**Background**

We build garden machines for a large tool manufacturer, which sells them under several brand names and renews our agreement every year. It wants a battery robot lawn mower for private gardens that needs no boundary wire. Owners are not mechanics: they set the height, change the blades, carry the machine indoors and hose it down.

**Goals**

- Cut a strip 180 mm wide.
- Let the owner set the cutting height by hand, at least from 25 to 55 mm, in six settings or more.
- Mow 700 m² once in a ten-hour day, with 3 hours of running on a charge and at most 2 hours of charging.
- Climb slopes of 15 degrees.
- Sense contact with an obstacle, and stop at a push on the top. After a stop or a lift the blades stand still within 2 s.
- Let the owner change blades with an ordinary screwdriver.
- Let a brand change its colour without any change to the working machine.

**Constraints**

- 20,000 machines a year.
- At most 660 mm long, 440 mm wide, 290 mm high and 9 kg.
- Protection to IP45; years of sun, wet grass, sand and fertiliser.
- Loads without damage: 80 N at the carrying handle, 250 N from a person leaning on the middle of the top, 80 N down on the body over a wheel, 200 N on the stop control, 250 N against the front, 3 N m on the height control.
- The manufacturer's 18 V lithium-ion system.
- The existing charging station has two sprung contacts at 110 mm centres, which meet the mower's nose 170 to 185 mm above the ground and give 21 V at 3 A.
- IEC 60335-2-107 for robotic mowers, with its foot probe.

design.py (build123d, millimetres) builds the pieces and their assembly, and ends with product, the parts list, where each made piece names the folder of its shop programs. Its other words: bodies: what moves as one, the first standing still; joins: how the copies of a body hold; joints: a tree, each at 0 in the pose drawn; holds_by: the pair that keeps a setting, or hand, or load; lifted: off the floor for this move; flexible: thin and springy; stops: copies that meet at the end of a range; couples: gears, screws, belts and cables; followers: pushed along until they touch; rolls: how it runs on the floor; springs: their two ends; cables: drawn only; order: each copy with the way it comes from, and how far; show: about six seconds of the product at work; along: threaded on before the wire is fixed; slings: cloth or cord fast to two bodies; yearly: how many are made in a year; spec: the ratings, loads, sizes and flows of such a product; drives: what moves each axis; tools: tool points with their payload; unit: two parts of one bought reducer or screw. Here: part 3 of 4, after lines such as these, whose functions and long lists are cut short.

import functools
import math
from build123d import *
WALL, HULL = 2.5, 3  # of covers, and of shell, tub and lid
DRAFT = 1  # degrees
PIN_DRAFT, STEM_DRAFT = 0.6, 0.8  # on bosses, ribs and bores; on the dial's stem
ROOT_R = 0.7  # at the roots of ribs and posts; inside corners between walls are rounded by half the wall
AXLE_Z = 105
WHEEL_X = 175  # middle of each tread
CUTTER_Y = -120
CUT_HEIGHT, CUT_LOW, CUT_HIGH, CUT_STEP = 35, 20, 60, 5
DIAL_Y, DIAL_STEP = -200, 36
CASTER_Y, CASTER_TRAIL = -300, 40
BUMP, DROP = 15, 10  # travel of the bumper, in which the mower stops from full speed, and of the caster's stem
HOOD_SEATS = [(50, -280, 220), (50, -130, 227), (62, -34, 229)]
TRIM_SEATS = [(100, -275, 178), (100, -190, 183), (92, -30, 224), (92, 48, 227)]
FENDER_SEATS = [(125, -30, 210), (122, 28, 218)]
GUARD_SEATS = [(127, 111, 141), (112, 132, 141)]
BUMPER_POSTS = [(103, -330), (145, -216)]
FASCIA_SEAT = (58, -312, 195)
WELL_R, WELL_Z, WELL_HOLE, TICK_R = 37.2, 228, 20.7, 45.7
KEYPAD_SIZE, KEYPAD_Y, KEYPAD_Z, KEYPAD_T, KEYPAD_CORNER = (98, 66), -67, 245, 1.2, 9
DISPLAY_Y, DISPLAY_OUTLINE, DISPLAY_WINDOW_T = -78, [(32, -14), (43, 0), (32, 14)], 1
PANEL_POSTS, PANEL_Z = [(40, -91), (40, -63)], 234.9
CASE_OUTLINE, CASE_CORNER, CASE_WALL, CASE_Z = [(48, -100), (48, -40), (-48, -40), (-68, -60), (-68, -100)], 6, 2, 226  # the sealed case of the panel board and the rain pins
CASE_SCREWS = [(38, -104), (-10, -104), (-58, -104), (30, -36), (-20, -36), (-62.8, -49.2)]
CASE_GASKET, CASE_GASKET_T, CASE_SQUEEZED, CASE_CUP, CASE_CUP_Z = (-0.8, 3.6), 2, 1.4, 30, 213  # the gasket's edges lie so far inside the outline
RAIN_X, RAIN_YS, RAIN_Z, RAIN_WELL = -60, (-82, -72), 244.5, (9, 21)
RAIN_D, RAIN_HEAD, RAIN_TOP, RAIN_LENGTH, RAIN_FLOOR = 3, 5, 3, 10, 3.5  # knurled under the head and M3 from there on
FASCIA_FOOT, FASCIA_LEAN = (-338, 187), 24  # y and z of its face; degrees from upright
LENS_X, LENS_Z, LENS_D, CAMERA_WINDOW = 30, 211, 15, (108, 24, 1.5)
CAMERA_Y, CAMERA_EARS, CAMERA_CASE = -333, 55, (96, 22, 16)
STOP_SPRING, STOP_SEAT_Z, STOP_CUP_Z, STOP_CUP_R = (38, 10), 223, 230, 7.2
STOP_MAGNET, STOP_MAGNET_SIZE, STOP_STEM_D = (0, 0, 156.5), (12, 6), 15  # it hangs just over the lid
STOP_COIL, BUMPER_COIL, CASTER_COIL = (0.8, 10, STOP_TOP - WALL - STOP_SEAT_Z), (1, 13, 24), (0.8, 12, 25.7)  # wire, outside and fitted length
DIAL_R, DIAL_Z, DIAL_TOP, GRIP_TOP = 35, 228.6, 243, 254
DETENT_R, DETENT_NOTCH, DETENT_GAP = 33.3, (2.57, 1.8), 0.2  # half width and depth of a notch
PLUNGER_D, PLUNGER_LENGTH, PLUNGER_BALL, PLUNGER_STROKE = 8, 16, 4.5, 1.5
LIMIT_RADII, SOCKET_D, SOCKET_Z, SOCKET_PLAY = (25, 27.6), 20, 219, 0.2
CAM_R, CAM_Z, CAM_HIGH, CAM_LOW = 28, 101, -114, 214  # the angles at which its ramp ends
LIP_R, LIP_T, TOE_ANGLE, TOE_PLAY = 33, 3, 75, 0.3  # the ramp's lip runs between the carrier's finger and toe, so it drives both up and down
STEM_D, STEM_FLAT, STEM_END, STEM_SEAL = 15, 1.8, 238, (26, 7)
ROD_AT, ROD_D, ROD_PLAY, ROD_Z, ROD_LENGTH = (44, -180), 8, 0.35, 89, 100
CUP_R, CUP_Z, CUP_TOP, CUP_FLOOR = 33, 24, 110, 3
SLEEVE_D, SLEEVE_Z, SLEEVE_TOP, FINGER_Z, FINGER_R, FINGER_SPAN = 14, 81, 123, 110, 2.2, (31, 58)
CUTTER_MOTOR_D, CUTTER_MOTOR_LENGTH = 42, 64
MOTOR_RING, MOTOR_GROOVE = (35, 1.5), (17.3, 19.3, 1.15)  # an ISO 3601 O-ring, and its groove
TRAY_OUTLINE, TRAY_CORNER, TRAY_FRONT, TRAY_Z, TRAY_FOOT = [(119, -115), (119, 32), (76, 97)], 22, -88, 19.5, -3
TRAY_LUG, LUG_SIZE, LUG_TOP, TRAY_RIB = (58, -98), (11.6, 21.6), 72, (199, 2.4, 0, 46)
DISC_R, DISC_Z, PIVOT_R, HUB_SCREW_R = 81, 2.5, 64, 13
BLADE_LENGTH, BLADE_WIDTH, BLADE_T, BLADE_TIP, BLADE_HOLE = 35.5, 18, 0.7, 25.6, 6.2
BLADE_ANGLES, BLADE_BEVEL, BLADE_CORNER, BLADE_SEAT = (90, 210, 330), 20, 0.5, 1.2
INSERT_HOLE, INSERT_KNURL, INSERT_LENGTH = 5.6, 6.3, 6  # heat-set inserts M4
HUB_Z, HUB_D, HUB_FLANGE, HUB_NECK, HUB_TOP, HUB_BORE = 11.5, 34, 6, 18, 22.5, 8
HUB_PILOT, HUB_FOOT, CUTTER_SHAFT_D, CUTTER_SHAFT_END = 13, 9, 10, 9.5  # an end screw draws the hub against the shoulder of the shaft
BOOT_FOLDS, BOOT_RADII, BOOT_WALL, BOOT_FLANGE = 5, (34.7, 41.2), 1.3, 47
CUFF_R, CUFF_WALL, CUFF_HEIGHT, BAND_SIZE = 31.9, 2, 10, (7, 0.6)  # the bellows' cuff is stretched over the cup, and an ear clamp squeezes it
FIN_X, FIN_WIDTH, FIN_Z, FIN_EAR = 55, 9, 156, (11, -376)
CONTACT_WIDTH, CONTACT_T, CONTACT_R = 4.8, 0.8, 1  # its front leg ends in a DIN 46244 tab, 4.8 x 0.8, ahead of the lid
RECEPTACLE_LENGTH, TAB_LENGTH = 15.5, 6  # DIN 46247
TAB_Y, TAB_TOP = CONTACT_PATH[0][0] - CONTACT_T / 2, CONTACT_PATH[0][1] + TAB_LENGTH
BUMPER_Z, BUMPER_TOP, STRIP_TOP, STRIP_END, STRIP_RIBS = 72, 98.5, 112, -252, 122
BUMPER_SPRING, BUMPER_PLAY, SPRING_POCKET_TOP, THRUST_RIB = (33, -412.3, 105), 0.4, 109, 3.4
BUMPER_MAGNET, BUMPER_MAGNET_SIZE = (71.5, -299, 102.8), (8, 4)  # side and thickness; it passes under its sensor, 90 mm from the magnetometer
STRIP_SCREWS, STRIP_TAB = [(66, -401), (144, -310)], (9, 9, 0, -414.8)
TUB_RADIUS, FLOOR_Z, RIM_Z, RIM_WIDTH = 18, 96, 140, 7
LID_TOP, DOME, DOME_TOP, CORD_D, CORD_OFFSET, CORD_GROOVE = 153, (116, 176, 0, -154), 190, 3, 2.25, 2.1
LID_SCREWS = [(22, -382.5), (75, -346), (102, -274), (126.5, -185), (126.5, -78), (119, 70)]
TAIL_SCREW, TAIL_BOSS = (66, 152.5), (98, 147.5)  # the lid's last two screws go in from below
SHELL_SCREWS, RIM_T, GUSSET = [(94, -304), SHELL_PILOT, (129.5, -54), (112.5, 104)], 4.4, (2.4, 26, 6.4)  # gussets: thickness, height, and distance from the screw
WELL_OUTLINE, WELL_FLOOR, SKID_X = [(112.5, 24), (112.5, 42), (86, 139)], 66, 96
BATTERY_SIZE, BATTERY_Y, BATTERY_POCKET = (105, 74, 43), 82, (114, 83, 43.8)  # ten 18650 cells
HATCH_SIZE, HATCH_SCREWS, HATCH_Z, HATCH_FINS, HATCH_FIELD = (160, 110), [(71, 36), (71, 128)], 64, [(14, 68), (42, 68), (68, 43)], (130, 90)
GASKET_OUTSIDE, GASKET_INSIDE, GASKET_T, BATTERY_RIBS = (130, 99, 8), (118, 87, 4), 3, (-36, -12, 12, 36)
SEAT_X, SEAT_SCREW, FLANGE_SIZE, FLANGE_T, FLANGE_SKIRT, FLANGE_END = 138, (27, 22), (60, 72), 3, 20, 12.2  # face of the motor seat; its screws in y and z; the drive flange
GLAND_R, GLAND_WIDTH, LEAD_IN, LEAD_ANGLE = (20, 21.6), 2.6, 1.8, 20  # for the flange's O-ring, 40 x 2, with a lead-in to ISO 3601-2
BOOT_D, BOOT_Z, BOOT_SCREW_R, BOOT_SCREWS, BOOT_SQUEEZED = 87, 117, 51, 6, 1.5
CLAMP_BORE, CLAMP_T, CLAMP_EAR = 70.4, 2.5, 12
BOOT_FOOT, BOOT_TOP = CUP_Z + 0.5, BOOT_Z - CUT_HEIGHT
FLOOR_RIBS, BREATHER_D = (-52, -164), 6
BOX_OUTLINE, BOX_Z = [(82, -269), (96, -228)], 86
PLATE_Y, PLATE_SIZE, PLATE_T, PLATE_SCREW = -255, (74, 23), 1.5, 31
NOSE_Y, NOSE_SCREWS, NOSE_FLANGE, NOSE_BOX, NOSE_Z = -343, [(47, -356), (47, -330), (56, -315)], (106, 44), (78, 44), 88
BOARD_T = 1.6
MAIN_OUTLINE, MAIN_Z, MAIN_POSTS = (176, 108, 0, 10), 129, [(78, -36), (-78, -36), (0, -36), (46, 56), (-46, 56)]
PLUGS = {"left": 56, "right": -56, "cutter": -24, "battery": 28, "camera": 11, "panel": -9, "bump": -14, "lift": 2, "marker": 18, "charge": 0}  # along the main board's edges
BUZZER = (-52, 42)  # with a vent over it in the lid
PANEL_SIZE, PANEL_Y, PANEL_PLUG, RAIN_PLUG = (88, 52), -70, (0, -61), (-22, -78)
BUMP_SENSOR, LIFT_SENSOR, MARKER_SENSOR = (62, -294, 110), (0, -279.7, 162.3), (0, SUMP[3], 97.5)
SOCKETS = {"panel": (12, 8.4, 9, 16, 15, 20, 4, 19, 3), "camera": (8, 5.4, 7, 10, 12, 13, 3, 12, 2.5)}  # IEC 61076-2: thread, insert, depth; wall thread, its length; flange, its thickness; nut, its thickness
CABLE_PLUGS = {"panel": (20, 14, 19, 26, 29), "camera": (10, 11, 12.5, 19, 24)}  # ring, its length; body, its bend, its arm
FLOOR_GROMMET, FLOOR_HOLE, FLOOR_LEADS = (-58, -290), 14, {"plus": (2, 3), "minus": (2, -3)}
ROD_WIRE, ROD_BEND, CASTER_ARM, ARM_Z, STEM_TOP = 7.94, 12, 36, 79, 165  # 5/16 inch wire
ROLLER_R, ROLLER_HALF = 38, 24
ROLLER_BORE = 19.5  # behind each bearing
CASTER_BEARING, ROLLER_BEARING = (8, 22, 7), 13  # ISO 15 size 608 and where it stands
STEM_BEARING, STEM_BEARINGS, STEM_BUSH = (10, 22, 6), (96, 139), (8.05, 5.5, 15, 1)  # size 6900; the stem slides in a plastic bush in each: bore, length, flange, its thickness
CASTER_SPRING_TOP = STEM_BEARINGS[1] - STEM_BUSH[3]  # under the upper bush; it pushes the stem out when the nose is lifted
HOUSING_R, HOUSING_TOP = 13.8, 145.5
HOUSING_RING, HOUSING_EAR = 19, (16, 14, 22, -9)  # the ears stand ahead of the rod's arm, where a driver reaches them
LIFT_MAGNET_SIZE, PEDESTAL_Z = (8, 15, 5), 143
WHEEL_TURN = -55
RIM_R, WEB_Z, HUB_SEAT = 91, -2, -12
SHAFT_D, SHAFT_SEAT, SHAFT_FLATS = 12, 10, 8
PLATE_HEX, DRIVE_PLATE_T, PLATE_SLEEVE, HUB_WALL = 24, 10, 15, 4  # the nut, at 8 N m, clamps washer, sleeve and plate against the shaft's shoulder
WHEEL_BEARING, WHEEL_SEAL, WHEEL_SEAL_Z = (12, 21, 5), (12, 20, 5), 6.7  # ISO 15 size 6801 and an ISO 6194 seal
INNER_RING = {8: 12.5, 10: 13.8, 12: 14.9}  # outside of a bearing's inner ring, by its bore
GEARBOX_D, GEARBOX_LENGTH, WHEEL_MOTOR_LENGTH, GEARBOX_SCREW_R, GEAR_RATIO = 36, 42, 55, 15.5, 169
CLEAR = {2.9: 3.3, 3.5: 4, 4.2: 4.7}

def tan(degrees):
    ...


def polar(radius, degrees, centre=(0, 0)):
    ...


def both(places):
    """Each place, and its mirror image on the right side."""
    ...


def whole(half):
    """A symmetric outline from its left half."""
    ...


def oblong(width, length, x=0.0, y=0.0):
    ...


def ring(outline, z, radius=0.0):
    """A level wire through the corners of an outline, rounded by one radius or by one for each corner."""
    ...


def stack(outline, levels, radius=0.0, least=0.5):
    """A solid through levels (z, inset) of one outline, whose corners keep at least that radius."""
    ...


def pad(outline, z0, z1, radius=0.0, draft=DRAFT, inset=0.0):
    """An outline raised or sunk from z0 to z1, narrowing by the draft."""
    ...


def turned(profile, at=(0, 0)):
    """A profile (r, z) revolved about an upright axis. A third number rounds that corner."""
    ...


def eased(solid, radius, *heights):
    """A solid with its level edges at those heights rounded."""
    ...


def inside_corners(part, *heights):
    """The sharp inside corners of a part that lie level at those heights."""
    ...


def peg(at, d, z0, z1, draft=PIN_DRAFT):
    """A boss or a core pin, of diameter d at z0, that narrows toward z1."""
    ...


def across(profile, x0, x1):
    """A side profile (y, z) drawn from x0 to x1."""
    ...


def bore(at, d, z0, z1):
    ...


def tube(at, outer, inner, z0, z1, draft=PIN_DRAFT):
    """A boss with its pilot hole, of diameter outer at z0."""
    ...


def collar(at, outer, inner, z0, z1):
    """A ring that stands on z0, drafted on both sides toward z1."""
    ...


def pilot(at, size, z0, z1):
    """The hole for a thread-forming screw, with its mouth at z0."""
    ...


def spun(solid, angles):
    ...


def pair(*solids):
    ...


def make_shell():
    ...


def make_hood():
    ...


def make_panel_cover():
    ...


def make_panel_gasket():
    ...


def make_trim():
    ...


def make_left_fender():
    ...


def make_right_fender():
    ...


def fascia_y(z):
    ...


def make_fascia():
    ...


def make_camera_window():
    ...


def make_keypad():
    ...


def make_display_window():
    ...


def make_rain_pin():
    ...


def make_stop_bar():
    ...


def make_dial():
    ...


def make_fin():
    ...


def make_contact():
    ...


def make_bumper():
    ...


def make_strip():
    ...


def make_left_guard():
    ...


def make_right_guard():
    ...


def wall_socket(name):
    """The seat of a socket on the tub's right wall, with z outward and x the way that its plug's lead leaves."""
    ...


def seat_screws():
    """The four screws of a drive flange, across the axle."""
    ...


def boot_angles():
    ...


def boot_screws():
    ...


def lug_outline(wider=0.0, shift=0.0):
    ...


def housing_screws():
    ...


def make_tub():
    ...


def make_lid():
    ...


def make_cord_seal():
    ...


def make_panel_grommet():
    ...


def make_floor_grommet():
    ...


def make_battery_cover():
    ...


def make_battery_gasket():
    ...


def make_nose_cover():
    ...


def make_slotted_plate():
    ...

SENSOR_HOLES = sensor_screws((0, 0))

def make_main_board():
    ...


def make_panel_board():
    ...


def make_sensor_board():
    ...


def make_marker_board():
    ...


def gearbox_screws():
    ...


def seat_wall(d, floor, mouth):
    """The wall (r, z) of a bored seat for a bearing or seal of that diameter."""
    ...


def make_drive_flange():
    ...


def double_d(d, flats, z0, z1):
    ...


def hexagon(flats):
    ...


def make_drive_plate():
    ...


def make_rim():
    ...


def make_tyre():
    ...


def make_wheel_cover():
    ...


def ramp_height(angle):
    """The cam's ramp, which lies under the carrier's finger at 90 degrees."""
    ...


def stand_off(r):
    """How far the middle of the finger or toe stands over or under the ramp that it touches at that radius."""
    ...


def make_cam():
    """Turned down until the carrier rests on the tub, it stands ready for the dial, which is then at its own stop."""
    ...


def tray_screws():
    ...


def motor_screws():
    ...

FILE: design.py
def finger(z, back, start, end):
    """A bar toward the nose, with a round side about the height z and a flat back. It narrows upward."""
    with BuildPart() as bar:
        with BuildSketch(Plane.XZ.offset(start)):
            with BuildLine():
                half = FINGER_R + (z - back) * tan(DRAFT)
                ThreePointArc((FINGER_R, z), (0, z + math.copysign(FINGER_R, z - back)), (-FINGER_R, z))
                Polyline((-FINGER_R, z), (-half, back), (half, back), (FINGER_R, z))
            make_face()
        extrude(amount=end - start)
    return bar.part.solid()


def make_carrier():
    x, y = ROD_AT[0], ROD_AT[1] - CUTTER_Y
    cam, deck_z = (0, DIAL_Y - CUTTER_Y), CUP_TOP - 3
    with BuildPart() as room:
        add(eased(peg((0, 0), 2 * CUP_R - 5.1, SLEEVE_TOP, CUP_Z + CUP_FLOOR), CUP_FLOOR / 2, CUP_Z + CUP_FLOOR))
        add([peg(at, 8.6, CUP_Z, CUP_Z + 16) for at in tray_screws()], mode=Mode.SUBTRACT)
    with BuildPart() as carrier:
        add(pad(whole([(x + 9, y - 9), (x + 9, y + 8), (30, 4)]), CUP_TOP, deck_z, 6))
        add(peg(cam, 2 * LIP_R + 6, deck_z - 1, CUP_TOP + 1, DRAFT), mode=Mode.SUBTRACT)
        add(peg((0, 0), 2 * CUP_R, CUP_TOP, CUP_Z))
        add([peg(at, SLEEVE_D, deck_z + 1, z) for at in both([(x, y)]) for z in (SLEEVE_Z, SLEEVE_TOP)])
        web = pad(oblong(2.4, 40, 0, -50), CUP_TOP - 1, SLEEVE_TOP - 2).rotate(Axis.Z, math.degrees(math.atan2(x, -y)))
        add(pair(web))
        fillet(inside_corners(carrier.part, deck_z, CUP_TOP), ROOT_R)
        add(finger(FINGER_Z, FINGER_Z + 7, *FINGER_SPAN))
        toe_z = ramp_height(TOE_ANGLE) - CUT_HEIGHT - LIP_T - TOE_PLAY - stand_off(CAM_R + 1)
        heel = Solid.make_loft([ring(oblong(8, 3.6, 0, -LIP_R - 3.2), toe_z - FINGER_R), ring(oblong(8.3, 3.6, 0, -LIP_R - 3.4), CUP_TOP)])
        toe = finger(toe_z, toe_z - FINGER_R, CAM_R + 1, LIP_R + 4).fuse(heel)
        add(toe.rotate(Axis.Z, TOE_ANGLE + 90).moved(Location(cam)))
        add(room.part, mode=Mode.SUBTRACT)
        add([bore(at, ROD_D + ROD_PLAY, SLEEVE_Z, SLEEVE_TOP) for at in both([(x, y)])], mode=Mode.SUBTRACT)
        inner, outer, deep = MOTOR_GROOVE
        add(tube((0, 0), 2 * outer, 2 * inner, CUP_Z + CUP_FLOOR - deep, CUP_Z + CUP_FLOOR + 1, 0), mode=Mode.SUBTRACT)
        add([bore((0, 0), 16.2, 20, 30), *(bore(at, 3.4, 20, 30) for at in motor_screws()), *(pilot(at, 3.5, CUP_Z, CUP_Z + 14) for at in tray_screws())], mode=Mode.SUBTRACT)
    return carrier.part


def bellows_folds(wall=0.0):
    foot = BOOT_FOOT + CUFF_HEIGHT + 2
    pitch = (BOOT_TOP - 3 - foot) / BOOT_FOLDS
    return [(BOOT_RADII[k % 2] + wall, foot + pitch * k / 2) for k in range(2 * BOOT_FOLDS + 1)]


def bellows_outside():
    neck, cuff = BOOT_RADII[0] + BOOT_WALL, CUFF_R + CUFF_WALL
    return [(cuff, BOOT_FOOT), (cuff, BOOT_FOOT + CUFF_HEIGHT), *bellows_folds(BOOT_WALL), (neck, BOOT_TOP), (BOOT_FLANGE, BOOT_TOP), (BOOT_FLANGE, BOOT_TOP + 2)]


def make_bellows():
    with BuildPart() as bellows:
        add(turned([(CUFF_R, BOOT_FOOT), *bellows_outside(), (BOOT_RADII[0], BOOT_TOP + 2), *bellows_folds()[::-1], (CUFF_R, BOOT_FOOT + CUFF_HEIGHT)]))
    return bellows.part


def clamp_outline():
    """The corners (x, y, radius) of the clamp ring, which has an ear at each screw."""
    tip, half, step = BOOT_SCREW_R + CLAMP_EAR / 2, CLAMP_EAR / 2, 360 / BOOT_SCREWS
    corner, root = BOOT_FLANGE + 0.5, BOOT_FLANGE + 0.5 - half * tan(10)
    sector = [(root, -half - 1, 3), (tip, -half, 5), (tip, half, 5), (root, half + 1, 3), *((*polar(corner + 0.3, step * k / 3), 30) for k in (1, 2))]
    return [(*polar(math.hypot(x, y), math.degrees(math.atan2(y, x)) + angle), r) for angle in boot_angles() for x, y, r in sector]


def make_clamp_ring():
    corners = clamp_outline()
    with BuildPart() as clamp:
        with BuildSketch():
            add(Face(ring([corner[:2] for corner in corners], 0, [corner[2] for corner in corners])))
            with PolarLocations(BOOT_SCREW_R, BOOT_SCREWS):
                Circle(CLEAR[3.5] / 2, mode=Mode.SUBTRACT)
            Circle(CLAMP_BORE / 2, mode=Mode.SUBTRACT)
        extrude(amount=CLAMP_T)
    return clamp.part


def make_tray():
    outline, top = whole(TRAY_OUTLINE), TRAY_Z + WALL
    lug = lug_outline()
    with BuildPart() as tray:
        add(stack(outline, [(TRAY_FOOT, -6.5), (TRAY_FOOT + 7, -6.3), (TRAY_FOOT + 7, -4.2), (TRAY_FOOT + WALL, -4), (TRAY_FOOT + WALL, 0.6), (top - 2, 7), (top, 10)], TRAY_CORNER))
        add(stack(outline, [(TRAY_FOOT - 1, 2), (TRAY_Z - 1, 9.3), (TRAY_Z, 11)], TRAY_CORNER), mode=Mode.SUBTRACT)
        add(across([(TRAY_FRONT + 5, -10), (TRAY_FRONT, TRAY_Z), (TRAY_FRONT, 30), (-140, 30), (-140, -10)], -140, 140), mode=Mode.SUBTRACT)
        add(pad(whole([(70, 88), (78, 120)]), -10, 7, draft=20), mode=Mode.SUBTRACT)  # the rear wall stays above the grass
        add(pair(pad(oblong(LUG_SIZE[0], 26, TRAY_LUG[0], TRAY_LUG[1] + 3), TRAY_Z, top, draft=0), pad(lug, TRAY_Z, LUG_TOP, 2, PIN_DRAFT)))
        add(pair(pad(lug, TRAY_Z - 1, LUG_TOP - 2, 2, PIN_DRAFT, 2)), mode=Mode.SUBTRACT)
        add([*(peg(at, 8, top - 1, CUP_Z) for at in tray_screws()), collar((0, 0), 63, 59.4, top - 1, CUP_Z), pad(oblong(*TRAY_RIB), TRAY_Z + 1, TRAY_Z - 2, draft=10)])
        add([bore((0, 0), 40, 10, 30), *(bore(at, CLEAR[3.5], 10, 30) for at in tray_screws())], mode=Mode.SUBTRACT)
    return tray.part


def hub_screws():
    return [polar(HUB_SCREW_R, angle + 60) for angle in BLADE_ANGLES]


def pivots():
    return [polar(PIVOT_R, angle) for angle in BLADE_ANGLES]


def make_hub():
    with BuildPart() as hub:
        with BuildSketch(Plane.XZ):
            rim, top = HUB_D / 2, HUB_Z + HUB_FLANGE
            Polygon((HUB_BORE / 2, HUB_FOOT), (HUB_PILOT / 2 - 0.5, HUB_FOOT), (HUB_PILOT / 2, HUB_FOOT + 0.5), (HUB_PILOT / 2, HUB_Z), (rim, HUB_Z), (rim, top), (HUB_NECK / 2, top), (HUB_NECK / 2, HUB_TOP - 0.5), (HUB_NECK / 2 - 0.5, HUB_TOP), (HUB_BORE / 2 + 0.3, HUB_TOP), (HUB_BORE / 2, HUB_TOP - 0.3), align=None)
        revolve(axis=Axis.Z)
        add([bore(at, 4, HUB_Z, top) for at in hub_screws()], mode=Mode.SUBTRACT)
        with Locations((0, rim / 2 + 1, HUB_Z + HUB_FLANGE / 2)):
            Cylinder(2, rim, rotation=(90, 0, 0), mode=Mode.SUBTRACT)  # M4 for the set screw
    return hub.part


def make_disc():
    with BuildPart() as disc:
        pilot = HUB_PILOT / 2 + 0.1
        cap = [(pilot, HUB_Z), (pilot - 0.08, DISC_Z + 1.9), (0, DISC_Z + 1.9), (0, DISC_Z), (pilot + 0.9, DISC_Z), (pilot + 1.7, DISC_Z + 0.8), (pilot + 1.8, HUB_Z - WALL)]  # over the end screw
        add(turned([*cap, (24, HUB_Z - WALL), (52, DISC_Z), (DISC_R - 0.1, DISC_Z), (DISC_R, 8), (DISC_R - 2.2, 8), (DISC_R - 2.3, DISC_Z + WALL), (52.4, DISC_Z + WALL), (24.4, HUB_Z)]))
        add([peg(at, 2 * INSERT_KNURL, 4, z) for at in pivots() for z in (BLADE_SEAT, 11)])
        add([bore(at, d, 0, z) for at in pivots() for d, z in ((INSERT_HOLE, 9), (INSERT_KNURL, BLADE_SEAT + 1))] + [bore(at, 4.5, HUB_Z - WALL, 15) for at in hub_screws()], mode=Mode.SUBTRACT)
    return disc.part


def blade_outline():
    half, heel = BLADE_WIDTH / 2, BLADE_TIP - BLADE_LENGTH
    return [(BLADE_TIP, -half), (BLADE_TIP, half), (heel + 6, half), (heel, half - 3.5), (heel, 3.5 - half), (heel + 6, -half)]


def make_blade():
    half, bevel = BLADE_WIDTH / 2, BLADE_T / tan(BLADE_BEVEL)
    with BuildPart() as blade:
        with BuildSketch() as outline:
            Polygon(*blade_outline(), align=None)
            fillet(outline.vertices(), BLADE_CORNER)
            Circle(BLADE_HOLE / 2, mode=Mode.SUBTRACT)
        extrude(amount=BLADE_T)
        add([across([(side * half, 0), (side * half, BLADE_T), (side * (half - bevel), BLADE_T)], -20, 30) for side in (1, -1)], mode=Mode.SUBTRACT)
    return blade.part


# ---------------------------------------------------------------- Caster


def caster_path():
    """The rod's corners, from the top of the stem to the end of the axle."""
    return [(0, 0, STEM_TOP), (0, 0, ARM_Z), (CASTER_ARM, 0, ARM_Z), (CASTER_ARM, CASTER_TRAIL, ROLLER_R), (-ROLLER_HALF, CASTER_TRAIL, ROLLER_R)]


def make_caster_rod():
    with BuildPart() as rod:
        with BuildLine():
            FilletPolyline(*caster_path(), radius=ROD_BEND)
        with BuildSketch(Plane.XY.offset(STEM_TOP)):
            Circle(ROD_WIRE / 2)
        sweep()
    return rod.part


def make_caster_housing():
    (lower, upper), (_, d, width), foot = STEM_BEARINGS, STEM_BEARING, FLOOR_Z - HULL
    inside = [(11.7, foot), (11.5, lower - 0.5), *seat_wall(d, lower, lower + width), (10.2, lower + width), (9.8, upper), *seat_wall(d, upper, HOUSING_TOP - 0.5), (11.5, HOUSING_TOP)]
    with BuildPart() as housing:
        add([peg((0, 0), 2 * HOUSING_RING, FLOOR_Z, foot, DRAFT), *pair(pad(oblong(*HOUSING_EAR), FLOOR_Z, foot - 2, 2.5)), peg((0, 0), 2 * HOUSING_R, FLOOR_Z - 1, HOUSING_TOP)])
        add(pair(pad(oblong(*HOUSING_EAR), foot - 3, foot, 2.5, inset=1.8)), mode=Mode.SUBTRACT)
        add([turned([(0, foot), *inside, (0, HOUSING_TOP)]), *(bore(at, CLEAR[3.5], foot, FLOOR_Z) for at in both([HOUSING_EAR[2:]]))], mode=Mode.SUBTRACT)
    return housing.part


def make_roller_half():
    hub = ROLLER_BEARING + CASTER_BEARING[2] + 0.5
    with BuildPart() as half:
        with BuildSketch(Plane.XZ):
            with BuildLine():
                Polyline((ROLLER_R - 1.2, 15), (ROLLER_R, 0), (ROLLER_R - 3, 0), (ROLLER_R - 4.2, 15))
                RadiusArc((ROLLER_R - 4.2, 15), (ROLLER_R - 10.5, ROLLER_HALF - 3), -6.6)
                Polyline((ROLLER_R - 10.5, ROLLER_HALF - 3), (13.7, hub - 2.8), (13.4, 0), (9.9, 0), (ROLLER_BORE / 2, ROLLER_BEARING), *seat_wall(CASTER_BEARING[1], ROLLER_BEARING, hub - 0.5), (11.5, hub), (14, hub), (ROLLER_R - 10.5, ROLLER_HALF))
                RadiusArc((ROLLER_R - 10.5, ROLLER_HALF), (ROLLER_R - 1.2, 15), 9.6)
            make_face()
        revolve(axis=Axis.Z)
    return half.part


# ---------------------------------------------------------------- Bought parts


def revolved(*profile):
    with BuildPart() as part:
        with BuildSketch(Plane.XZ):
            Polygon(*profile, align=None)
        revolve(axis=Axis.Z)
    return part.part


def cross_head(profile, top, size):
    with BuildPart() as screw:
        add(turned(profile))
        add(spun(stack(oblong(size, 0.22 * size), [(top + 0.1, 0), (top - 0.4 * size, 0.05 * size)]), (0, 90)), mode=Mode.SUBTRACT)
    return screw.part


@functools.cache
def make_tapping_screw(d, length):
    head, high = 1.9 * d, 0.83 * d
    return cross_head([(0, -length), (0.1 * d, -length), (d / 2, 0.8 * d - length), (d / 2, 0), (head / 2, 0), (head / 2, 0.48 * high), (0.44 * head, 0.78 * high), (0.33 * head, high), (0, high)], high, d)


@functools.cache
def make_pan_screw(d, length):
    head, high = {3: (5.6, 2.4), 4: (8, 3.1)}[d]
    return cross_head([(0, -length), (0.38 * d, -length), (d / 2, 0.12 * d - length), (d / 2, 0), (head / 2, 0), (head / 2, 0.45 * high), (0.43 * head, 0.8 * high), (0.3 * head, high), (0, high)], high, d)


def make_blade_screw():
    return cross_head([(0, -7.3), (1.6, -7.3), (2, -6.9), (2, -1.3), (2.95, -1.3), (2.95, 0), (5, 0), (5, 0.8), (3.6, 2.3), (0, 2.3)], 2.3, 4.4)


def make_set_screw():
    with BuildPart() as screw:
        add(turned([(0, -10), (1.5, -10), (2, -9.5), (2, 0), (0, 0)]))
        add(pad(hexagon(2), 1, -2.3, draft=0), mode=Mode.SUBTRACT)
    return screw.part


def make_lock_nut(d):
    flats, hexagon_top, high = {3: (5.5, 2.4, 4), 8: (13, 6.8, 9.2)}[d]
    with BuildPart() as nut:
        add([pad(hexagon(flats), 0, hexagon_top, draft=0), turned([(0, 1), (0.47 * flats, 1), (0.47 * flats, 0.87 * high), (0.4 * flats, high), (0, high)])])
        add(bore((0, 0), d, -1, 10), mode=Mode.SUBTRACT)
    return nut.part


def make_ring(inner, outer, height, z=0.0):
    """Washers, magnets and coil springs."""
    return revolved((inner / 2, z), (outer / 2, z), (outer / 2, z + height), (inner / 2, z + height))


def make_block_magnet(side, thickness):
    with BuildPart() as magnet:
        Box(side, thickness, side)
    return magnet.part


def make_insert():
    """Its knurl, which melts into the wall of the hole, is drawn only at its mouth"""
    return revolved((2, 0), (INSERT_KNURL / 2, 0), (INSERT_KNURL / 2, -1), (INSERT_HOLE / 2, -1), (INSERT_HOLE / 2, -INSERT_LENGTH), (2, -INSERT_LENGTH))


def make_stem_bush():
    (bore_d, length, flange, thick), r = STEM_BUSH, STEM_BEARING[0] / 2
    return revolved((bore_d / 2, length - thick), (bore_d / 2, 0.3 - thick), (bore_d / 2 + 0.3, -thick), (flange / 2, -thick), (flange / 2, 0), (r, 0), (r, length - thick - 0.8), (r - 0.45, length - thick))


def make_ear_clamp():
    (width, thick), r = BAND_SIZE, CUFF_R + CUFF_WALL - 0.3
    with BuildPart() as clamp:
        add([bore((0, 0), 2 * (r + thick), 0, width), pad(oblong(7, 9, r), 0, width, 1, 0)])
        add([bore((0, 0), 2 * r, 0, width), pad(oblong(2.3 - thick, 9 - 2 * thick, r + 2.05), 0, width, draft=0)], mode=Mode.SUBTRACT)
    return clamp.part


def make_receptacle():
    """Its mouth lies on z = 0, and its crimp below."""
    with BuildPart() as receptacle:
        add([pad(oblong(CONTACT_WIDTH + 1, 2.4), 0, -TAB_LENGTH - 0.6, 0.8, 0), bore((0, 0), 3.2, -TAB_LENGTH - 0.5, -RECEPTACLE_LENGTH)])
        add(pad(oblong(CONTACT_WIDTH + 0.1, CONTACT_T - 0.04), 0, -TAB_LENGTH - 0.3, draft=0), mode=Mode.SUBTRACT)
    return receptacle.part


def make_socket(name):
    """Its contacts, its key and the seal under its flange are left out"""
    mate, insert, deep, wall, tail, flange, face = SOCKETS[name][:7]
    return revolved((0, -tail), (wall / 2, -tail), (wall / 2, 0), (flange / 2, 0), (flange / 2, face - 0.4), (flange / 2 - 0.4, face), (mate / 2, face), (mate / 2, face - deep), (insert / 2, face - deep), (insert / 2, face - 0.5), (0, face - 0.5))


def make_socket_nut(name):
    wall, (flats, thick) = SOCKETS[name][3], SOCKETS[name][7:]
    with BuildPart() as nut:
        add(pad(hexagon(flats), 0, -thick, draft=0))
        add(bore((0, 0), wall, 0, -thick), mode=Mode.SUBTRACT)
    return nut.part


def plug_bend(name):
    """Where a plug's lead turns along the wall, from the seat of its socket."""
    return SOCKETS[name][6] - SOCKETS[name][2] + 0.5 + CABLE_PLUGS[name][3]


def make_cable_plug(name):
    """An angled plug as it sits in its socket, in one with its screw ring"""
    (mate, insert, deep), face, (grip, length, body, _, arm), bend = SOCKETS[name][:3], SOCKETS[name][6], CABLE_PLUGS[name], plug_bend(name)
    end, core = face - deep + 0.5, insert / 2 + 0.15
    with BuildPart() as plug:
        add(turned([(core, end), (mate / 2, end), (mate / 2, face), (grip / 2, face), (grip / 2, end + length), (body / 2, end + length), (body / 2, bend + body / 2 - 2), (body / 2 - 2, bend + body / 2), (0, bend + body / 2), (0, face), (core, face)]))
        with Locations((arm / 2, 0, bend)):
            Cylinder(body / 2 - 0.8, arm, rotation=(0, 90, 0))
    return plug.part


def raceway(r, d, outer, width):
    """Where the balls reach into the inner ring."""
    deep = (outer - d) / 20
    return [(r, width / 2 - 2 * deep), (r - deep, width / 2 - deep), (r - deep, width / 2 + deep), (r, width / 2 + 2 * deep)]


def make_inner_ring(d, outer, width):
    r = INNER_RING[d] / 2
    return revolved((d / 2, 0), (r, 0), *raceway(r, d, outer, width), (r, width), (d / 2, width))


def make_outer_ring(d, outer, width):
    """With its balls and seals, which lie back from the faces."""
    r, big = INNER_RING[d] / 2 + 0.05, outer / 2
    return revolved((r, 0.3), (big - 1.5, 0.3), (big - 1.5, 0), (big, 0), (big, width), (big - 1.5, width), (big - 1.5, width - 0.3), (r, width - 0.3), *raceway(r, d, outer, width)[::-1])


def make_o_ring(inner, cord):
    with BuildPart() as seal:
        Torus((inner + cord) / 2, cord / 2)
    return seal.part


def make_lip_seal(d, outer, width):
    r, room = d / 2, (outer - d) / 2
    case = [(0.93, 0), (1, 0.1), (1, 0.9), (0.93, 1), (0.76, 1), (0.72, 0.28)]
    lip = [(0.3, 0.28), (0.3, 0.95), (0.23, 0.95), (0, 0.72), (0.205, 0.28), (0.22, 0)]
    return revolved(*[(r + a * room, b * width) for a, b in case], *[(r + a * width, b * width) for a, b in lip])


def make_breather():
    """Its stem is split into two barbed legs; its seal lies in the flange."""
    r = BREATHER_D / 2 - 0.05
    with BuildPart() as breather:
        add(turned([(2.1, -HULL - 2.2), (r - 0.3, -HULL - 2.2), (r + 0.4, -HULL - 0.4), (r + 0.4, -HULL - 0.05), (r, -HULL - 0.05), (r, 0), (6, 0), (6, 3), (5, 4), (0, 4), (0, 2), (2.1, 2)]))
        add(pad(oblong(2.6, 10), -HULL - 3, 0, draft=0), mode=Mode.SUBTRACT)
    return breather.part


def make_push_on_washer():
    """Its teeth bite into the rod."""
    r = ROD_WIRE / 2 - 0.04
    return revolved((r, 0.9), (5.2, 0), (6.1, 0), (7.5, 0.5), (7.5, 0.8), (6.1, 0.3), (5.3, 0.3), (r, 1.3))


def make_dial_washer():
    """Its teeth bite into the dial's socket."""
    r = SOCKET_D / 2 - 0.1
    return revolved((r, 1.6), (13, 0), (18, 0), (18, 0.4), (13.1, 0.4), (r, 2.1))


def make_solder_tag():
    with BuildPart() as tag:
        add([bore((0, 0), 5.5, 0, 0.3), pad(oblong(4.6, 3, 2.3), 0, 0.3, draft=0), pad(oblong(0.3, 3, 4.5), 0, 7.6, draft=0)])
        add(bore((0, 0), 3.2, 0, 0.3), mode=Mode.SUBTRACT)
        with Locations((4.5, 0, 6.1)):
            Cylinder(0.7, 1, rotation=(0, 90, 0), mode=Mode.SUBTRACT)
    return tag.part


def make_guide_rod():
    r = ROD_D / 2
    return revolved((0, 0), (r - 0.8, 0), (r, 0.8), (r, ROD_LENGTH - 0.8), (r - 0.8, ROD_LENGTH), (0, ROD_LENGTH))


def make_plunger_body():
    r, end, room = PLUNGER_D / 2, -PLUNGER_LENGTH, PLUNGER_BALL / 2 + 0.05
    with BuildPart() as body:
        add(turned([(0, end), (r - 0.6, end), (r, end + 0.6), (r, -0.6), (r - 0.6, 0), (2.22, 0), (2.22, -0.27), (room, -0.27), (room, -9.9), (0, -9.9)]))
        add(pad(oblong(2 * PLUNGER_D, 1.2), end, end + 1.5, draft=0), mode=Mode.SUBTRACT)
    return body.part


def make_plunger_ball():
    with BuildPart() as ball:
        with Locations((0, 0, PLUNGER_STROKE - PLUNGER_BALL / 2)):
            Sphere(PLUNGER_BALL / 2)
    return ball.part


def make_gearbox():
    r, neck = GEARBOX_D / 2, SHAFT_D / 2 + 0.05
    with BuildPart() as gearbox:
        add(turned([(neck, -0.5), (8.5, -0.5), (8.5, 0), (r - 0.4, 0), (r, -0.4), (r, -GEARBOX_LENGTH), (4, -GEARBOX_LENGTH), (4, 3 - GEARBOX_LENGTH), (14.5, 3 - GEARBOX_LENGTH), (14.5, -12), (neck, -12)]))
        add([bore(at, 3, -8, 1) for at in gearbox_screws()], mode=Mode.SUBTRACT)
    return gearbox.part


def make_gearbox_output():
    """The three planet stages as one body, and the shaft with its two flats and M8 thread."""
    shoulder = WHEEL_X + HUB_SEAT - DRIVE_PLATE_T - SEAT_X
    with BuildPart() as output:
        add(turned([(0, -30), (3.3, -30), (3.3, -38.5), (14.2, -38.5), (14.2, -12.2), (SHAFT_D / 2, -12.2), (SHAFT_D / 2, shoulder - 0.3), (SHAFT_D / 2 - 0.3, shoulder), (4, shoulder), (4, shoulder + 26.4), (3.4, shoulder + 27), (0, shoulder + 27)]))
        add(double_d(SHAFT_SEAT, SHAFT_FLATS + 0.02, shoulder, shoulder + DRIVE_PLATE_T + HUB_WALL - 0.5))
    return output.part


def make_wheel_motor():
    """The can with its stator, and the Hall board under the rear cap."""
    r, front, rear = GEARBOX_D / 2, -GEARBOX_LENGTH, -GEARBOX_LENGTH - WHEEL_MOTOR_LENGTH
    return revolved((2.05, front), (r, front), (r, rear + 7), (r - 1, rear + 7), (r - 1, rear), (0, rear), (0, rear + 3), (2.05, rear + 3), (2.05, rear + 10), (9.4, rear + 10), (9.4, front - 6), (2.05, front - 6))


def make_wheel_rotor():
    front, rear = -GEARBOX_LENGTH, -GEARBOX_LENGTH - WHEEL_MOTOR_LENGTH
    return revolved((0, rear + 3.2), (2, rear + 3.2), (2, rear + 10.3), (9, rear + 10.3), (9, front - 6.3), (2, front - 6.3), (2, front + 3), (3, front + 3), (3, front + 11), (0, front + 11))


def make_cutter_motor():
    r, top, neck = CUTTER_MOTOR_D / 2, CUTTER_MOTOR_LENGTH, CUTTER_SHAFT_D / 2 + 0.05
    with BuildPart() as motor:
        add(turned([(neck, -2), (8, -2), (8, 0), (r, 0), (r, top - 8), (r - 1, top - 8), (r - 1, top), (0, top), (0, top - 3), (4.05, top - 3), (4.05, top - 12), (11.4, top - 12), (11.4, 9), (neck, 9)]))
        add([bore(at, 3, -1, 7) for at in motor_screws()], mode=Mode.SUBTRACT)
    return motor.part


def make_cutter_rotor():
    """Its shaft has a shoulder, a flat, and an M4 hole in its end."""
    top, r = CUTTER_MOTOR_LENGTH, CUTTER_SHAFT_D / 2
    end, shoulder = (z - CUP_Z - CUP_FLOOR for z in (CUTTER_SHAFT_END, HUB_TOP))
    with BuildPart() as rotor:
        add(turned([(0, end + 10), (2, end + 10), (2, end), (3.6, end), (3.99, end + 0.4), (3.99, shoulder), (r, shoulder), (r, 9.3), (11, 9.3), (11, top - 12.3), (3.99, top - 12.3), (3.99, top - 3.2), (0, top - 3.2)]))
        add(across([(3.3, end - 1), (6, end - 1), (6, end + 11), (3.3, end + 11)], -5, 5), mode=Mode.SUBTRACT)
    return rotor.part


def make_battery():
    with BuildPart() as battery:
        Box(*BATTERY_SIZE, align=(Align.CENTER, Align.CENTER, Align.MIN))
        fillet(battery.edges().filter_by(Axis.Z), 5)
    return battery.part


def make_camera():
    """Drawn with its lenses toward +z."""
    with BuildPart() as camera:
        add([pad(oblong(*CAMERA_CASE[:2]), 0, -CAMERA_CASE[2], 2, 0), pad(oblong(2 * CAMERA_EARS + 9, 10), 0, -2, 2, 0)])
        add([turned([(0, 0), (LENS_D / 2, 0), (LENS_D / 2, 10), (LENS_D / 2 - 1, 11), (5, 11), (4, 9.5), (0, 10.3)], (x, 0)) for x in (LENS_X, -LENS_X)])
        add([bore((x, 0), CLEAR[2.9], -3, 1) for x in (CAMERA_EARS, -CAMERA_EARS)], mode=Mode.SUBTRACT)
    return camera.part


def coil(wire, outside, length):
    return make_ring(outside - 2 * wire, outside, length)


def make_stop_spring():
    return coil(*STOP_COIL)


def make_caster_spring():
    return coil(*CASTER_COIL)


def make_bumper_spring():
    return coil(*BUMPER_COIL)


# ---------------------------------------------------------------- Assembly


def down(at, z):
    """A screw that goes in from above."""
    return Location((at[0], at[1], z))


def up(at, z):
    """A screw that goes in from below."""
    return Location((at[0], at[1], z), (180, 0, 0))


def lead(d, corners, finish="black rubber", bodies=("chassis",)):
    """A cable along straight runs, bent at each corner to over three diameters. The first points belong to the bodies named, the rest to the last of them."""
    p = [Vector(*corner) for corner in corners]
    points = [(p[0], p[1] - p[0])]
    for a, b, c in zip(p, p[1:], p[2:]):
        u, v = (b - a).normalized(), (c - b).normalized()
        reach = max(3.3 * d * math.tan(math.acos(u.dot(v)) / 2), 2)
        points += [(b - u * reach, u), (b + v * reach, v)]
    points.append((p[-1], p[-1] - p[-2]))
    return {"d": d, "finish": finish, "through": [[bodies[min(k, len(bodies) - 1)], [round(n, 2) for n in at], [round(n, 3) for n in way.normalized()]] for k, (at, way) in enumerate(points)]}


def copies(name, *numbers):
    return [f"{name}-{n}" for n in numbers]


def every(name, count, first=1):
    return copies(name, *range(first, first + count))


if __name__ == "__main__":
    sides = [Location(), Rotation(0, 0, 180)]
    seats = [side * Location((SEAT_X, 0, AXLE_Z), (0, 90, 0)) for side in sides]
    shafts = [seat * Rotation(0, 0, WHEEL_TURN) for seat in seats]
    wheels = [shaft * Location((0, 0, WHEEL_X - SEAT_X)) for shaft in shafts]
    cutter = Location((0, CUTTER_Y, CUT_HEIGHT))
    caster = Location((0, CASTER_Y, 0))
    roller = [caster * Location((0, CASTER_TRAIL, ROLLER_R), (0, angle, 0)) for angle in (90, -90)]
    sensors = [Location(LIFT_SENSOR), Location(BUMP_SENSOR, (0, 0, 90))]
    marker = Location(MARKER_SENSOR)
    stem = [caster * Location((0, 0, z)) for z in STEM_BEARINGS]
    fins = [Location((x, 0, 0)) for x in (FIN_X, -FIN_X)]
    plunger = Location((-DETENT_R, DIAL_Y, DIAL_Z - DETENT_GAP))
    rain = [up((RAIN_X, y), RAIN_Z - RAIN_FLOOR) for y in RAIN_YS]
    camera = Location((0, CAMERA_Y, LENS_Z), (90, 0, 0))

    def copied(part, places):
        return [place * part for place in places]

    tiny_screw, small_screw, board_screw, short_screw, long_screw, large_screw = (make_tapping_screw(*size) for size in ((2.9, 6.5), (2.9, 9.5), (3.5, 9.5), (3.5, 13), (3.5, 16), (4.2, 16)))
    assembly = Compound(children=[
        make_tub(),  # Tub-1
        make_lid(),  # Lid-1
        Location((0, 0, RIM_Z - CORD_GROOVE + CORD_D / 2)) * make_cord_seal(),  # Cord seal-1
        *copied(short_screw, [down(at, RIM_Z + HULL) for at in both(LID_SCREWS)]),  # Lid screw
        up((0, DIAL_Y), DOME_TOP) * make_lip_seal(STEM_D, *STEM_SEAL),  # Stem seal-1
        *copied(make_tapping_screw(3.5, 50), [up(at, TAIL_BOSS[0]) for at in both([TAIL_SCREW])]),  # Tail screw
        down(BUZZER, LID_TOP) * make_breather(),  # Sound vent-1
        wall_socket("panel") * make_socket("panel"),  # Panel socket-1
        wall_socket("panel") * Location((0, 0, -HULL)) * make_socket_nut("panel"),  # Panel socket nut-1
        wall_socket("panel") * make_cable_plug("panel"),  # Panel plug-1
        wall_socket("camera") * make_socket("camera"),  # Camera socket-1
        wall_socket("camera") * Location((0, 0, -HULL)) * make_socket_nut("camera"),  # Camera socket nut-1
        wall_socket("camera") * make_cable_plug("camera"),  # Camera plug-1
        down(FLOOR_GROMMET, FLOOR_Z + HULL) * make_floor_grommet(),  # Floor grommet-1
        down((0, PLATE_Y), BOX_Z + 2 * HULL) * make_breather(),  # Breather-1
        down((0, PLATE_Y), BOX_Z - PLATE_T) * make_slotted_plate(),  # Slotted plate-1
        *copied(small_screw, [up((x, PLATE_Y), BOX_Z - PLATE_T) for x in (PLATE_SCREW, -PLATE_SCREW)]),  # Plate screw
        make_nose_cover(),  # Nose cover-1

        *copied(small_screw, [up(at, FLOOR_Z - WALL) for at in both(NOSE_SCREWS)]),  # Nose screw
        down((0, BATTERY_Y), WELL_FLOOR) * make_battery(),  # Battery-1
        down((0, BATTERY_Y), (HATCH_Z + WELL_FLOOR - GASKET_T) / 2) * make_battery_gasket(),  # Battery gasket-1
        make_battery_cover(),  # Battery cover-1
        *copied(short_screw, [up(at, HATCH_Z - WALL) for at in both(HATCH_SCREWS)]),  # Hatch screw
        down(MAIN_OUTLINE[2:], MAIN_Z) * make_main_board(),  # Main board-1
        *copied(board_screw, [down(at, MAIN_Z + BOARD_T) for at in MAIN_POSTS]),  # Main board screw
        *copied(make_sensor_board(), sensors),  # Sensor board
        marker * make_marker_board(),  # Marker board-1
        *copied(small_screw, [sensor * down(at, BOARD_T) for sensor in sensors for at in SENSOR_HOLES]),  # Sensor screw
        *copied(tiny_screw, [marker * down(at, BOARD_T) for at in SENSOR_HOLES]),  # Marker screw
        *copied(make_drive_flange(), seats),  # Drive flange
        *copied(large_screw, [seat * down(at, FLANGE_T) for seat in seats for at in seat_screws()]),  # Flange screw
        *copied(make_o_ring(40, 2), [seat * Location((0, 0, -LEAD_IN - GLAND_WIDTH / 2)) for seat in seats]),  # Flange ring
        *copied(make_gearbox(), seats),  # Gearbox
        *copied(make_pan_screw(3, 10), [seat * down(at, FLANGE_T) for seat in seats for at in gearbox_screws()]),  # Gearbox screw
        *copied(make_wheel_motor(), seats),  # Wheel motor
        *copied(make_wheel_rotor(), seats),  # Wheel rotor
        *copied(make_gearbox_output(), shafts),  # Gearbox output
        *copied(make_outer_ring(*WHEEL_BEARING), seats),  # Wheel bearing outer
        *copied(make_inner_ring(*WHEEL_BEARING), seats),  # Wheel bearing inner
        *copied(make_lip_seal(*WHEEL_SEAL), [seat * up((0, 0), WHEEL_SEAL_Z + WHEEL_SEAL[2]) for seat in seats]),  # Wheel seal
        *copied(make_drive_plate(), [wheel * Location((0, 0, HUB_SEAT - DRIVE_PLATE_T)) for wheel in wheels]),  # Drive plate
        *copied(make_rim(), wheels),  # Rim
        *copied(make_tyre(), wheels),  # Tyre
        *copied(make_ring(8.4, 24, 2, HUB_SEAT + HUB_WALL), wheels),  # Wheel washer
        *copied(make_lock_nut(8), [wheel * Location((0, 0, HUB_SEAT + HUB_WALL + 2)) for wheel in wheels]),  # Wheel nut
        *copied(make_wheel_cover(), wheels),  # Wheel cover
        caster * make_caster_housing(),  # Caster housing-1
        *copied(short_screw, [up(at, FLOOR_Z - HULL) for at in housing_screws()]),  # Housing screw
        *copied(make_outer_ring(*STEM_BEARING), stem),  # Stem bearing outer
        *copied(make_inner_ring(*STEM_BEARING), stem),  # Stem bearing inner
        *copied(make_stem_bush(), stem),  # Stem bush
        caster * make_caster_rod(),  # Caster rod-1
        *copied(make_ring(8, 14, 1.2), [stem[0] * up((0, 0), -STEM_BUSH[3]), roller[0] * Location((0, 0, ROLLER_BEARING + CASTER_BEARING[2]))]),  # Caster collar
        *copied(make_push_on_washer(), [stem[0] * down((0, 0), STEM_BEARING[2] + DROP), roller[1] * Location((0, 0, ROLLER_BEARING + CASTER_BEARING[2]))]),  # Push-on washer
        caster * down((0, 0), CASTER_SPRING_TOP - CASTER_COIL[2]) * make_caster_spring(),  # Caster spring-1
        caster * make_ring(*LIFT_MAGNET_SIZE, STEM_TOP - LIFT_MAGNET_SIZE[2]),  # Lift magnet-1
        *copied(make_roller_half(), roller),  # Roller half
        *copied(make_outer_ring(*CASTER_BEARING), [half * Location((0, 0, ROLLER_BEARING)) for half in roller]),  # Roller bearing outer
        *copied(make_inner_ring(*CASTER_BEARING), [half * Location((0, 0, ROLLER_BEARING)) for half in roller]),  # Roller bearing inner
        *copied(make_guide_rod(), [down(at, ROD_Z) for at in both([ROD_AT])]),  # Guide rod
        down((0, DIAL_Y), 0) * make_cam(),  # Cam-1
        down((0, DIAL_Y), 0) * make_dial(),  # Dial-1
        up((0, DIAL_Y), WELL_Z - WALL - 0.05) * make_dial_washer(),  # Dial washer-1
        cutter * make_bellows(),  # Bellows-1
        cutter * Location((0, 0, BOOT_FOOT + (CUFF_HEIGHT - BAND_SIZE[0]) / 2)) * make_ear_clamp(),  # Cuff clamp-1
        down((0, CUTTER_Y), BOOT_Z + BOOT_SQUEEZED) * make_clamp_ring(),  # Clamp ring-1
        *copied(short_screw, [down(at, BOOT_Z + BOOT_SQUEEZED + CLAMP_T) for at in boot_screws()]),  # Clamp screw
        cutter * make_carrier(),  # Carrier-1
        cutter * Location((0, 0, CUP_Z + CUP_FLOOR - MOTOR_GROOVE[2] / 2)) * make_o_ring(*MOTOR_RING),  # Motor ring-1
        cutter * Location((0, 0, CUP_Z + CUP_FLOOR)) * make_cutter_motor(),  # Cutter motor-1
        cutter * Location((0, 0, CUP_Z + CUP_FLOOR)) * make_cutter_rotor(),  # Cutter rotor-1
        *copied(make_pan_screw(3, 8), [cutter * up(at, CUP_Z) for at in motor_screws()]),  # Motor screw
        cutter * make_tray(),  # Guard tray-1
        *copied(long_screw, [cutter * up(at, TRAY_Z) for at in tray_screws()]),  # Tray screw
        cutter * make_hub(),  # Hub-1
        cutter * Location((0, 13.3, HUB_Z + HUB_FLANGE / 2), (-90, 0, 0)) * make_set_screw(),  # Set screw-1
        cutter * up((0, 0), HUB_FOOT) * make_ring(4.3, 12, 1),  # Hub washer-1
        cutter * up((0, 0), HUB_FOOT - 1) * make_pan_screw(4, 10),  # Hub screw-1
        cutter * make_disc(),  # Disc-1
        *copied(make_pan_screw(4, 8), [cutter * up(at, HUB_Z - WALL) for at in hub_screws()]),  # Disc screw
        *copied(make_insert(), [cutter * up(at, BLADE_SEAT) for at in pivots()]),  # Blade insert
        *copied(make_blade(), [cutter * down(at, 0) * Rotation(0, 0, angle) for at, angle in zip(pivots(), BLADE_ANGLES)]),  # Blade
        *copied(make_blade_screw(), [cutter * up(at, BLADE_SEAT - 1.3) for at in pivots()]),  # Blade screw
        make_shell(),  # Shell-1
        *copied(large_screw, [up(at, RIM_Z - RIM_T) for at in both(SHELL_SCREWS)]),  # Shell screw
        make_hood(),  # Hood-1
        *copied(large_screw, [up(seat, seat[2] - WALL) for seat in both(HOOD_SEATS)]),  # Hood screw
        make_trim(),  # Trim-1
        *copied(large_screw, [up(seat, seat[2] - WALL) for seat in both(TRIM_SEATS)]),  # Trim screw
        make_left_fender(),  # Left fender-1
        make_right_fender(),  # Right fender-1
        *copied(large_screw, [up(seat, seat[2] - WALL) for seat in both(FENDER_SEATS)]),  # Fender screw
        make_left_guard(),  # Left corner guard-1
        make_right_guard(),  # Right corner guard-1
        *copied(large_screw, [up(seat, seat[2] - WALL) for seat in both(GUARD_SEATS)]),  # Guard screw
        make_fascia(),  # Fascia-1
        *copied(short_screw, [down(at, FASCIA_SEAT[2] + WALL + 0.1) for at in both([FASCIA_SEAT])]),  # Fascia screw
        Location((0, fascia_y(LENS_Z), LENS_Z), (90 + FASCIA_LEAN, 0, 0)) * make_camera_window(),  # Camera window-1
        camera * make_camera(),  # Camera-1
        *copied(small_screw, [camera * up((x, 0), -2) for x in (CAMERA_EARS, -CAMERA_EARS)]),  # Camera screw
        down((0, PANEL_Y), PANEL_Z) * make_panel_board(),  # Panel board-1
        *copied(tiny_screw, [up(at, PANEL_Z) for at in both(PANEL_POSTS)]),  # Panel screw
        down((0, 0), CASE_Z - (CASE_SQUEEZED + CASE_GASKET_T) / 2) * make_panel_gasket(),  # Panel gasket-1
        make_panel_cover(),  # Panel cover-1
        down(PANEL_PLUG, CASE_CUP_Z + HULL) * make_panel_grommet(),  # Panel grommet-1
        *copied(small_screw, [up(at, CASE_Z - CASE_SQUEEZED - WALL) for at in CASE_SCREWS]),  # Case screw
        down((0, KEYPAD_Y), KEYPAD_Z) * make_keypad(),  # Keypad-1
        down((0, DISPLAY_Y), KEYPAD_Z) * make_display_window(),  # Display window-1
        *copied(make_rain_pin(), [down((RAIN_X, y), RAIN_Z) for y in RAIN_YS]),  # Rain pin
        *copied(make_solder_tag(), rain),  # Rain tag
        *copied(make_lock_nut(3), [pin * Location((0, 0, 0.3)) for pin in rain]),  # Rain nut
        plunger * make_plunger_body(),  # Plunger body-1
        plunger * make_plunger_ball(),  # Plunger ball-1
        make_stop_bar(),  # Stop bar-1
        *copied(make_stop_spring(), [down(at, STOP_SEAT_Z) for at in both([STOP_SPRING])]),  # Stop spring
        Location(STOP_MAGNET) * make_ring(0, *STOP_MAGNET_SIZE),  # Stop magnet-1
        *copied(make_fin(), fins),  # Charging fin
        *copied(make_contact(), fins),  # Charging contact
        *copied(make_receptacle(), [fin * down((0, TAB_Y), TAB_TOP) for fin in fins]),  # Receptacle
        *copied(small_screw, [fin * up((side * FIN_EAR[0], FIN_EAR[1]), FIN_Z) for fin in fins for side in (1, -1)]),  # Fin screw
        make_bumper(),  # Bumper-1
        Location(BUMPER_MAGNET) * make_block_magnet(*BUMPER_MAGNET_SIZE),  # Bumper magnet-1
        make_strip(),  # Ribbed strip-1
        *copied(small_screw, [up(at, BUMPER_TOP - WALL) for at in both(STRIP_SCREWS)]),  # Strip screw
        *copied(make_bumper_spring(), [Location(at, (-90, 0, 0)) for at in both([BUMPER_SPRING])]),  # Bumper spring
        *copied(make_ring(4.3, 12, 1), [up(at, BUMPER_TOP - WALL - BUMPER_PLAY) for at in both(BUMPER_POSTS)]),  # Bumper washer
        *copied(large_screw, [up(at, BUMPER_TOP - WALL - BUMPER_PLAY - 1) for at in both(BUMPER_POSTS)]),  # Bumper screw
    ])


def made(name, material, finish, **more):
    return {name: {"folder": name.lower().replace(" ", "_"), "material": material, "finish": finish, **more}}


def thread(male, d, pitch, start, end):
    return {"male": male, "d": d, "pitch": pitch, "from": list(start), "to": list(end)}


BLACK, GREY, RED = "#232325 plastic", "#a9abad plastic", "#e8232b plastic"
WHEEL_DRIVE = "brushless motor with planetary gearbox 36 mm, 18 V 15 W, 169:1, 35 rpm, 2.5 N m, Hall sensors"
CUTTER_DRIVE = "brushless motor 42 mm, 18 V 60 W, 2800 rpm, Hall sensors, sealed ball bearings"
CONNECTORS = {"panel": ("M12, 12 pins", 1, 1.5, 18, 2.8, 23), "camera": ("M8, 4 pins", 1, 0.75, 6, 1, 6)}  # pitch of the plug's and the wall's thread; grams of socket, nut and plug
PLUNGER = "ball plunger M8 x 16, slot, stainless, 15 to 30 N"
SCREWS = {
    "TAPPING 2.9x6.5": ["Marker screw", "Panel screw"],
    "TAPPING 2.9x9.5": ["Sensor screw", "Plate screw", "Nose screw", "Camera screw", "Case screw", "Fin screw", "Strip screw"],
    "TAPPING 3.5x9.5": ["Main board screw"],
    "TAPPING 3.5x13": ["Lid screw", "Hatch screw", "Clamp screw", "Fascia screw", "Housing screw"],
    "TAPPING 3.5x16": ["Tray screw"],
    "TAPPING 3.5x50": ["Tail screw"],
    "TAPPING 4.2x16": ["Flange screw", "Shell screw", "Hood screw", "Trim screw", "Fender screw", "Guard screw", "Bumper screw"],
    "ISO7045 M3x8": ["Motor screw"],  # these four with a DIN 267-28 locking patch
    "ISO7045 M4x8": ["Disc screw"],
    "ISO7045 M4x10": ["Hub screw"],
    "ISO4026 M4x10": ["Set screw"],
    "ISO10511 M3": ["Rain nut"],
    "ISO7040 M8": ["Wheel nut"],
}
UP, DOWN, OUTWARD = [0, 0, 1], [0, 0, -1], [round(n, 4) for n in Plane(wall_socket("panel")).z_dir]
PLUG_Z, FRONT_EDGE, REAR_EDGE, SIDE_EDGE = MAIN_Z + 5, MAIN_OUTLINE[3] - MAIN_OUTLINE[1] / 2, MAIN_OUTLINE[3] + MAIN_OUTLINE[1] / 2, MAIN_OUTLINE[0] / 2
MOTOR_END = SEAT_X - GEARBOX_LENGTH - WHEEL_MOTOR_LENGTH
WHEEL_PARTS = ["Gearbox output", "Wheel bearing inner", "Drive plate", "Rim", "Tyre", "Wheel washer", "Wheel nut", "Wheel cover"]


def put(names, way, travel, **more):
    return {"put": [names] if isinstance(names, str) else names, "from": way, "travel": travel, **more}


def drive_steps(n, side):
    out, back = [side, 0, 0], [-side, 0, 0]
    return [
        {"group": f"drive {n}", "steps": [
            {"put": [f"Drive flange-{n}"]},
            put([f"Wheel bearing outer-{n}", f"Wheel bearing inner-{n}"], back, 30),
            put([f"{name}-{n}" for name in ("Gearbox", "Wheel motor", "Wheel rotor", "Gearbox output")], back, 65),  # onto a sleeve that backs the inner ring
            put(every("Gearbox screw", 4, 4 * n - 3), out, 15),
            put(f"Wheel seal-{n}", out, 40),
            put(f"Flange ring-{n}", back, 105)]},
        put(f"@drive {n}", out, 110),
        put(every("Flange screw", 4, 4 * n - 3), out, 20),
    ]


def wheel_steps(n, side):
    out = [side, 0, 0]
    return [
        put(f"Drive plate-{n}", out, 50),
        {"group": f"wheel {n}", "steps": [{"put": [f"Rim-{n}"]}, {"put": [f"Tyre-{n}"], "in_place": "poured"}]},  # the tyre is injected round the rim
        put(f"@wheel {n}", out, 60), put(f"Wheel washer-{n}", out, 35), put(f"Wheel nut-{n}", out, 35), put(f"Wheel cover-{n}", out, 35),
    ]


def connector(name):
    """The three bought parts of a sealed connection through the tub's wall."""
    (kind, fine, pitch, *grams), (mate, _, deep, wall, tail, _, face, _, thick), title = CONNECTORS[name], SOCKETS[name], name.capitalize()
    end, brass = face - deep, {"material": "brass", "finish": "nickel"}
    return {
        f"{title} socket": {"bought": f"panel socket {kind}, IP67, with seal and leads", **brass, "grams": grams[0], "threads": [thread(True, wall, pitch, (0, 0, -tail), (0, 0, 0)), thread(False, mate, fine, (0, 0, face), (0, 0, end))]},
        f"{title} socket nut": {"bought": f"lock nut M{wall} x {pitch} of the panel socket", **brass, "grams": grams[1], "threads": [thread(False, wall, pitch, (0, 0, 0), (0, 0, -thick))]},
        f"{title} plug": {"bought": f"angled cable plug {kind}, IP67, moulded on its lead", "material": "TPU and brass", "finish": "black plastic", "grams": grams[2], "threads": [thread(True, mate, fine, (0, 0, end + 0.5), (0, 0, face))]},
    }


def on_socket(name, along, out):
    """A point so far along a plug's arm, and so far out from the seat of its socket."""
    return tuple((wall_socket(name) * Location((along, 0, out))).position)


def to_plug(name, d, start, reach):
    """A lead from the shell, which hangs down beside the tub and runs so far along it to its plug."""
    return lead(d, [*start, *(on_socket(name, CABLE_PLUGS[name][4] + k, plug_bend(name)) for k in (reach, 0))])


def from_socket(name, d, x, lane, z, turn):
    """A socket's leads, which pass the cutter, run under the main board and turn up to its rear edge."""
    start = on_socket(name, 0, -SOCKETS[name][4])
    return lead(d, [start, (x, start[1], start[2]), (x, -92, z), (lane, -64, z), (lane, 20, 119), (lane, turn, 119), (PLUGS[name], turn, PLUG_Z), (PLUGS[name], REAR_EDGE, PLUG_Z)])


def along_left_wall(start, k, name):
    x = 101 + 3 * k
    return lead(2.5, [*start, (x - 16, -238, 126 + 3 * k), (x, -190, PLUG_Z + 3 * k - 2), (x, PLUGS[name], PLUG_Z), (SIDE_EDGE, PLUGS[name], PLUG_Z)])


def charge_lead(name, side, finish):
    """From its receptacle round the tub's right side, up through the floor's grommet and along the wall."""
    (d, shift), (gx, gy), x, z = FLOOR_LEADS[name], FLOOR_GROMMET, side * FIN_X, PLUG_Z + side * 1.2
    outside = [(x, TAB_Y, TAB_TOP - RECEPTACLE_LENGTH), (x, TAB_Y, 121 - 1.5 * side), (-70, TAB_Y, 121 - 1.5 * side), (side * 1.3 - 81, -332, 114), (side * 1.3 - 81, -316, 86 - 1.2 * side), (gx + shift, gy, 86 - 1.2 * side)]
    return lead(d, [*outside, (gx + shift, gy, 122), (-88, -236, z - 4), (-104, -190, z), (-104, PLUGS["charge"], z), (-SIDE_EDGE, PLUGS["charge"], z)], finish)


product = {
    "name": "Robot lawn mower, 180 mm cut",
    "yearly": 20000,
    "pieces": {
        **made("Tub", "PP-GF30", BLACK), **made("Lid", "PP-GF30", BLACK), **made("Shell", "ASA", BLACK), **made("Hood", "ASA", BLACK), **made("Trim", "ASA", GREY),
        **made("Left fender", "ASA", BLACK), **made("Right fender", "ASA", BLACK), **made("Left corner guard", "PP", BLACK), **made("Right corner guard", "PP", BLACK),
        **made("Fascia", "ASA", BLACK), **made("Camera window", "PC", "clear"), **made("Display window", "PC", "#34373b plastic"), **made("Keypad", "TPU", "#161617 plastic"),
        **made("Stop bar", "ASA", RED), **made("Dial", "ASA", GREY), **made("Rain pin", "stainless steel 304", "stainless steel", threads=[thread(True, RAIN_D, 0.5, (0, 0, -RAIN_LENGTH), (0, 0, -RAIN_FLOOR))]),
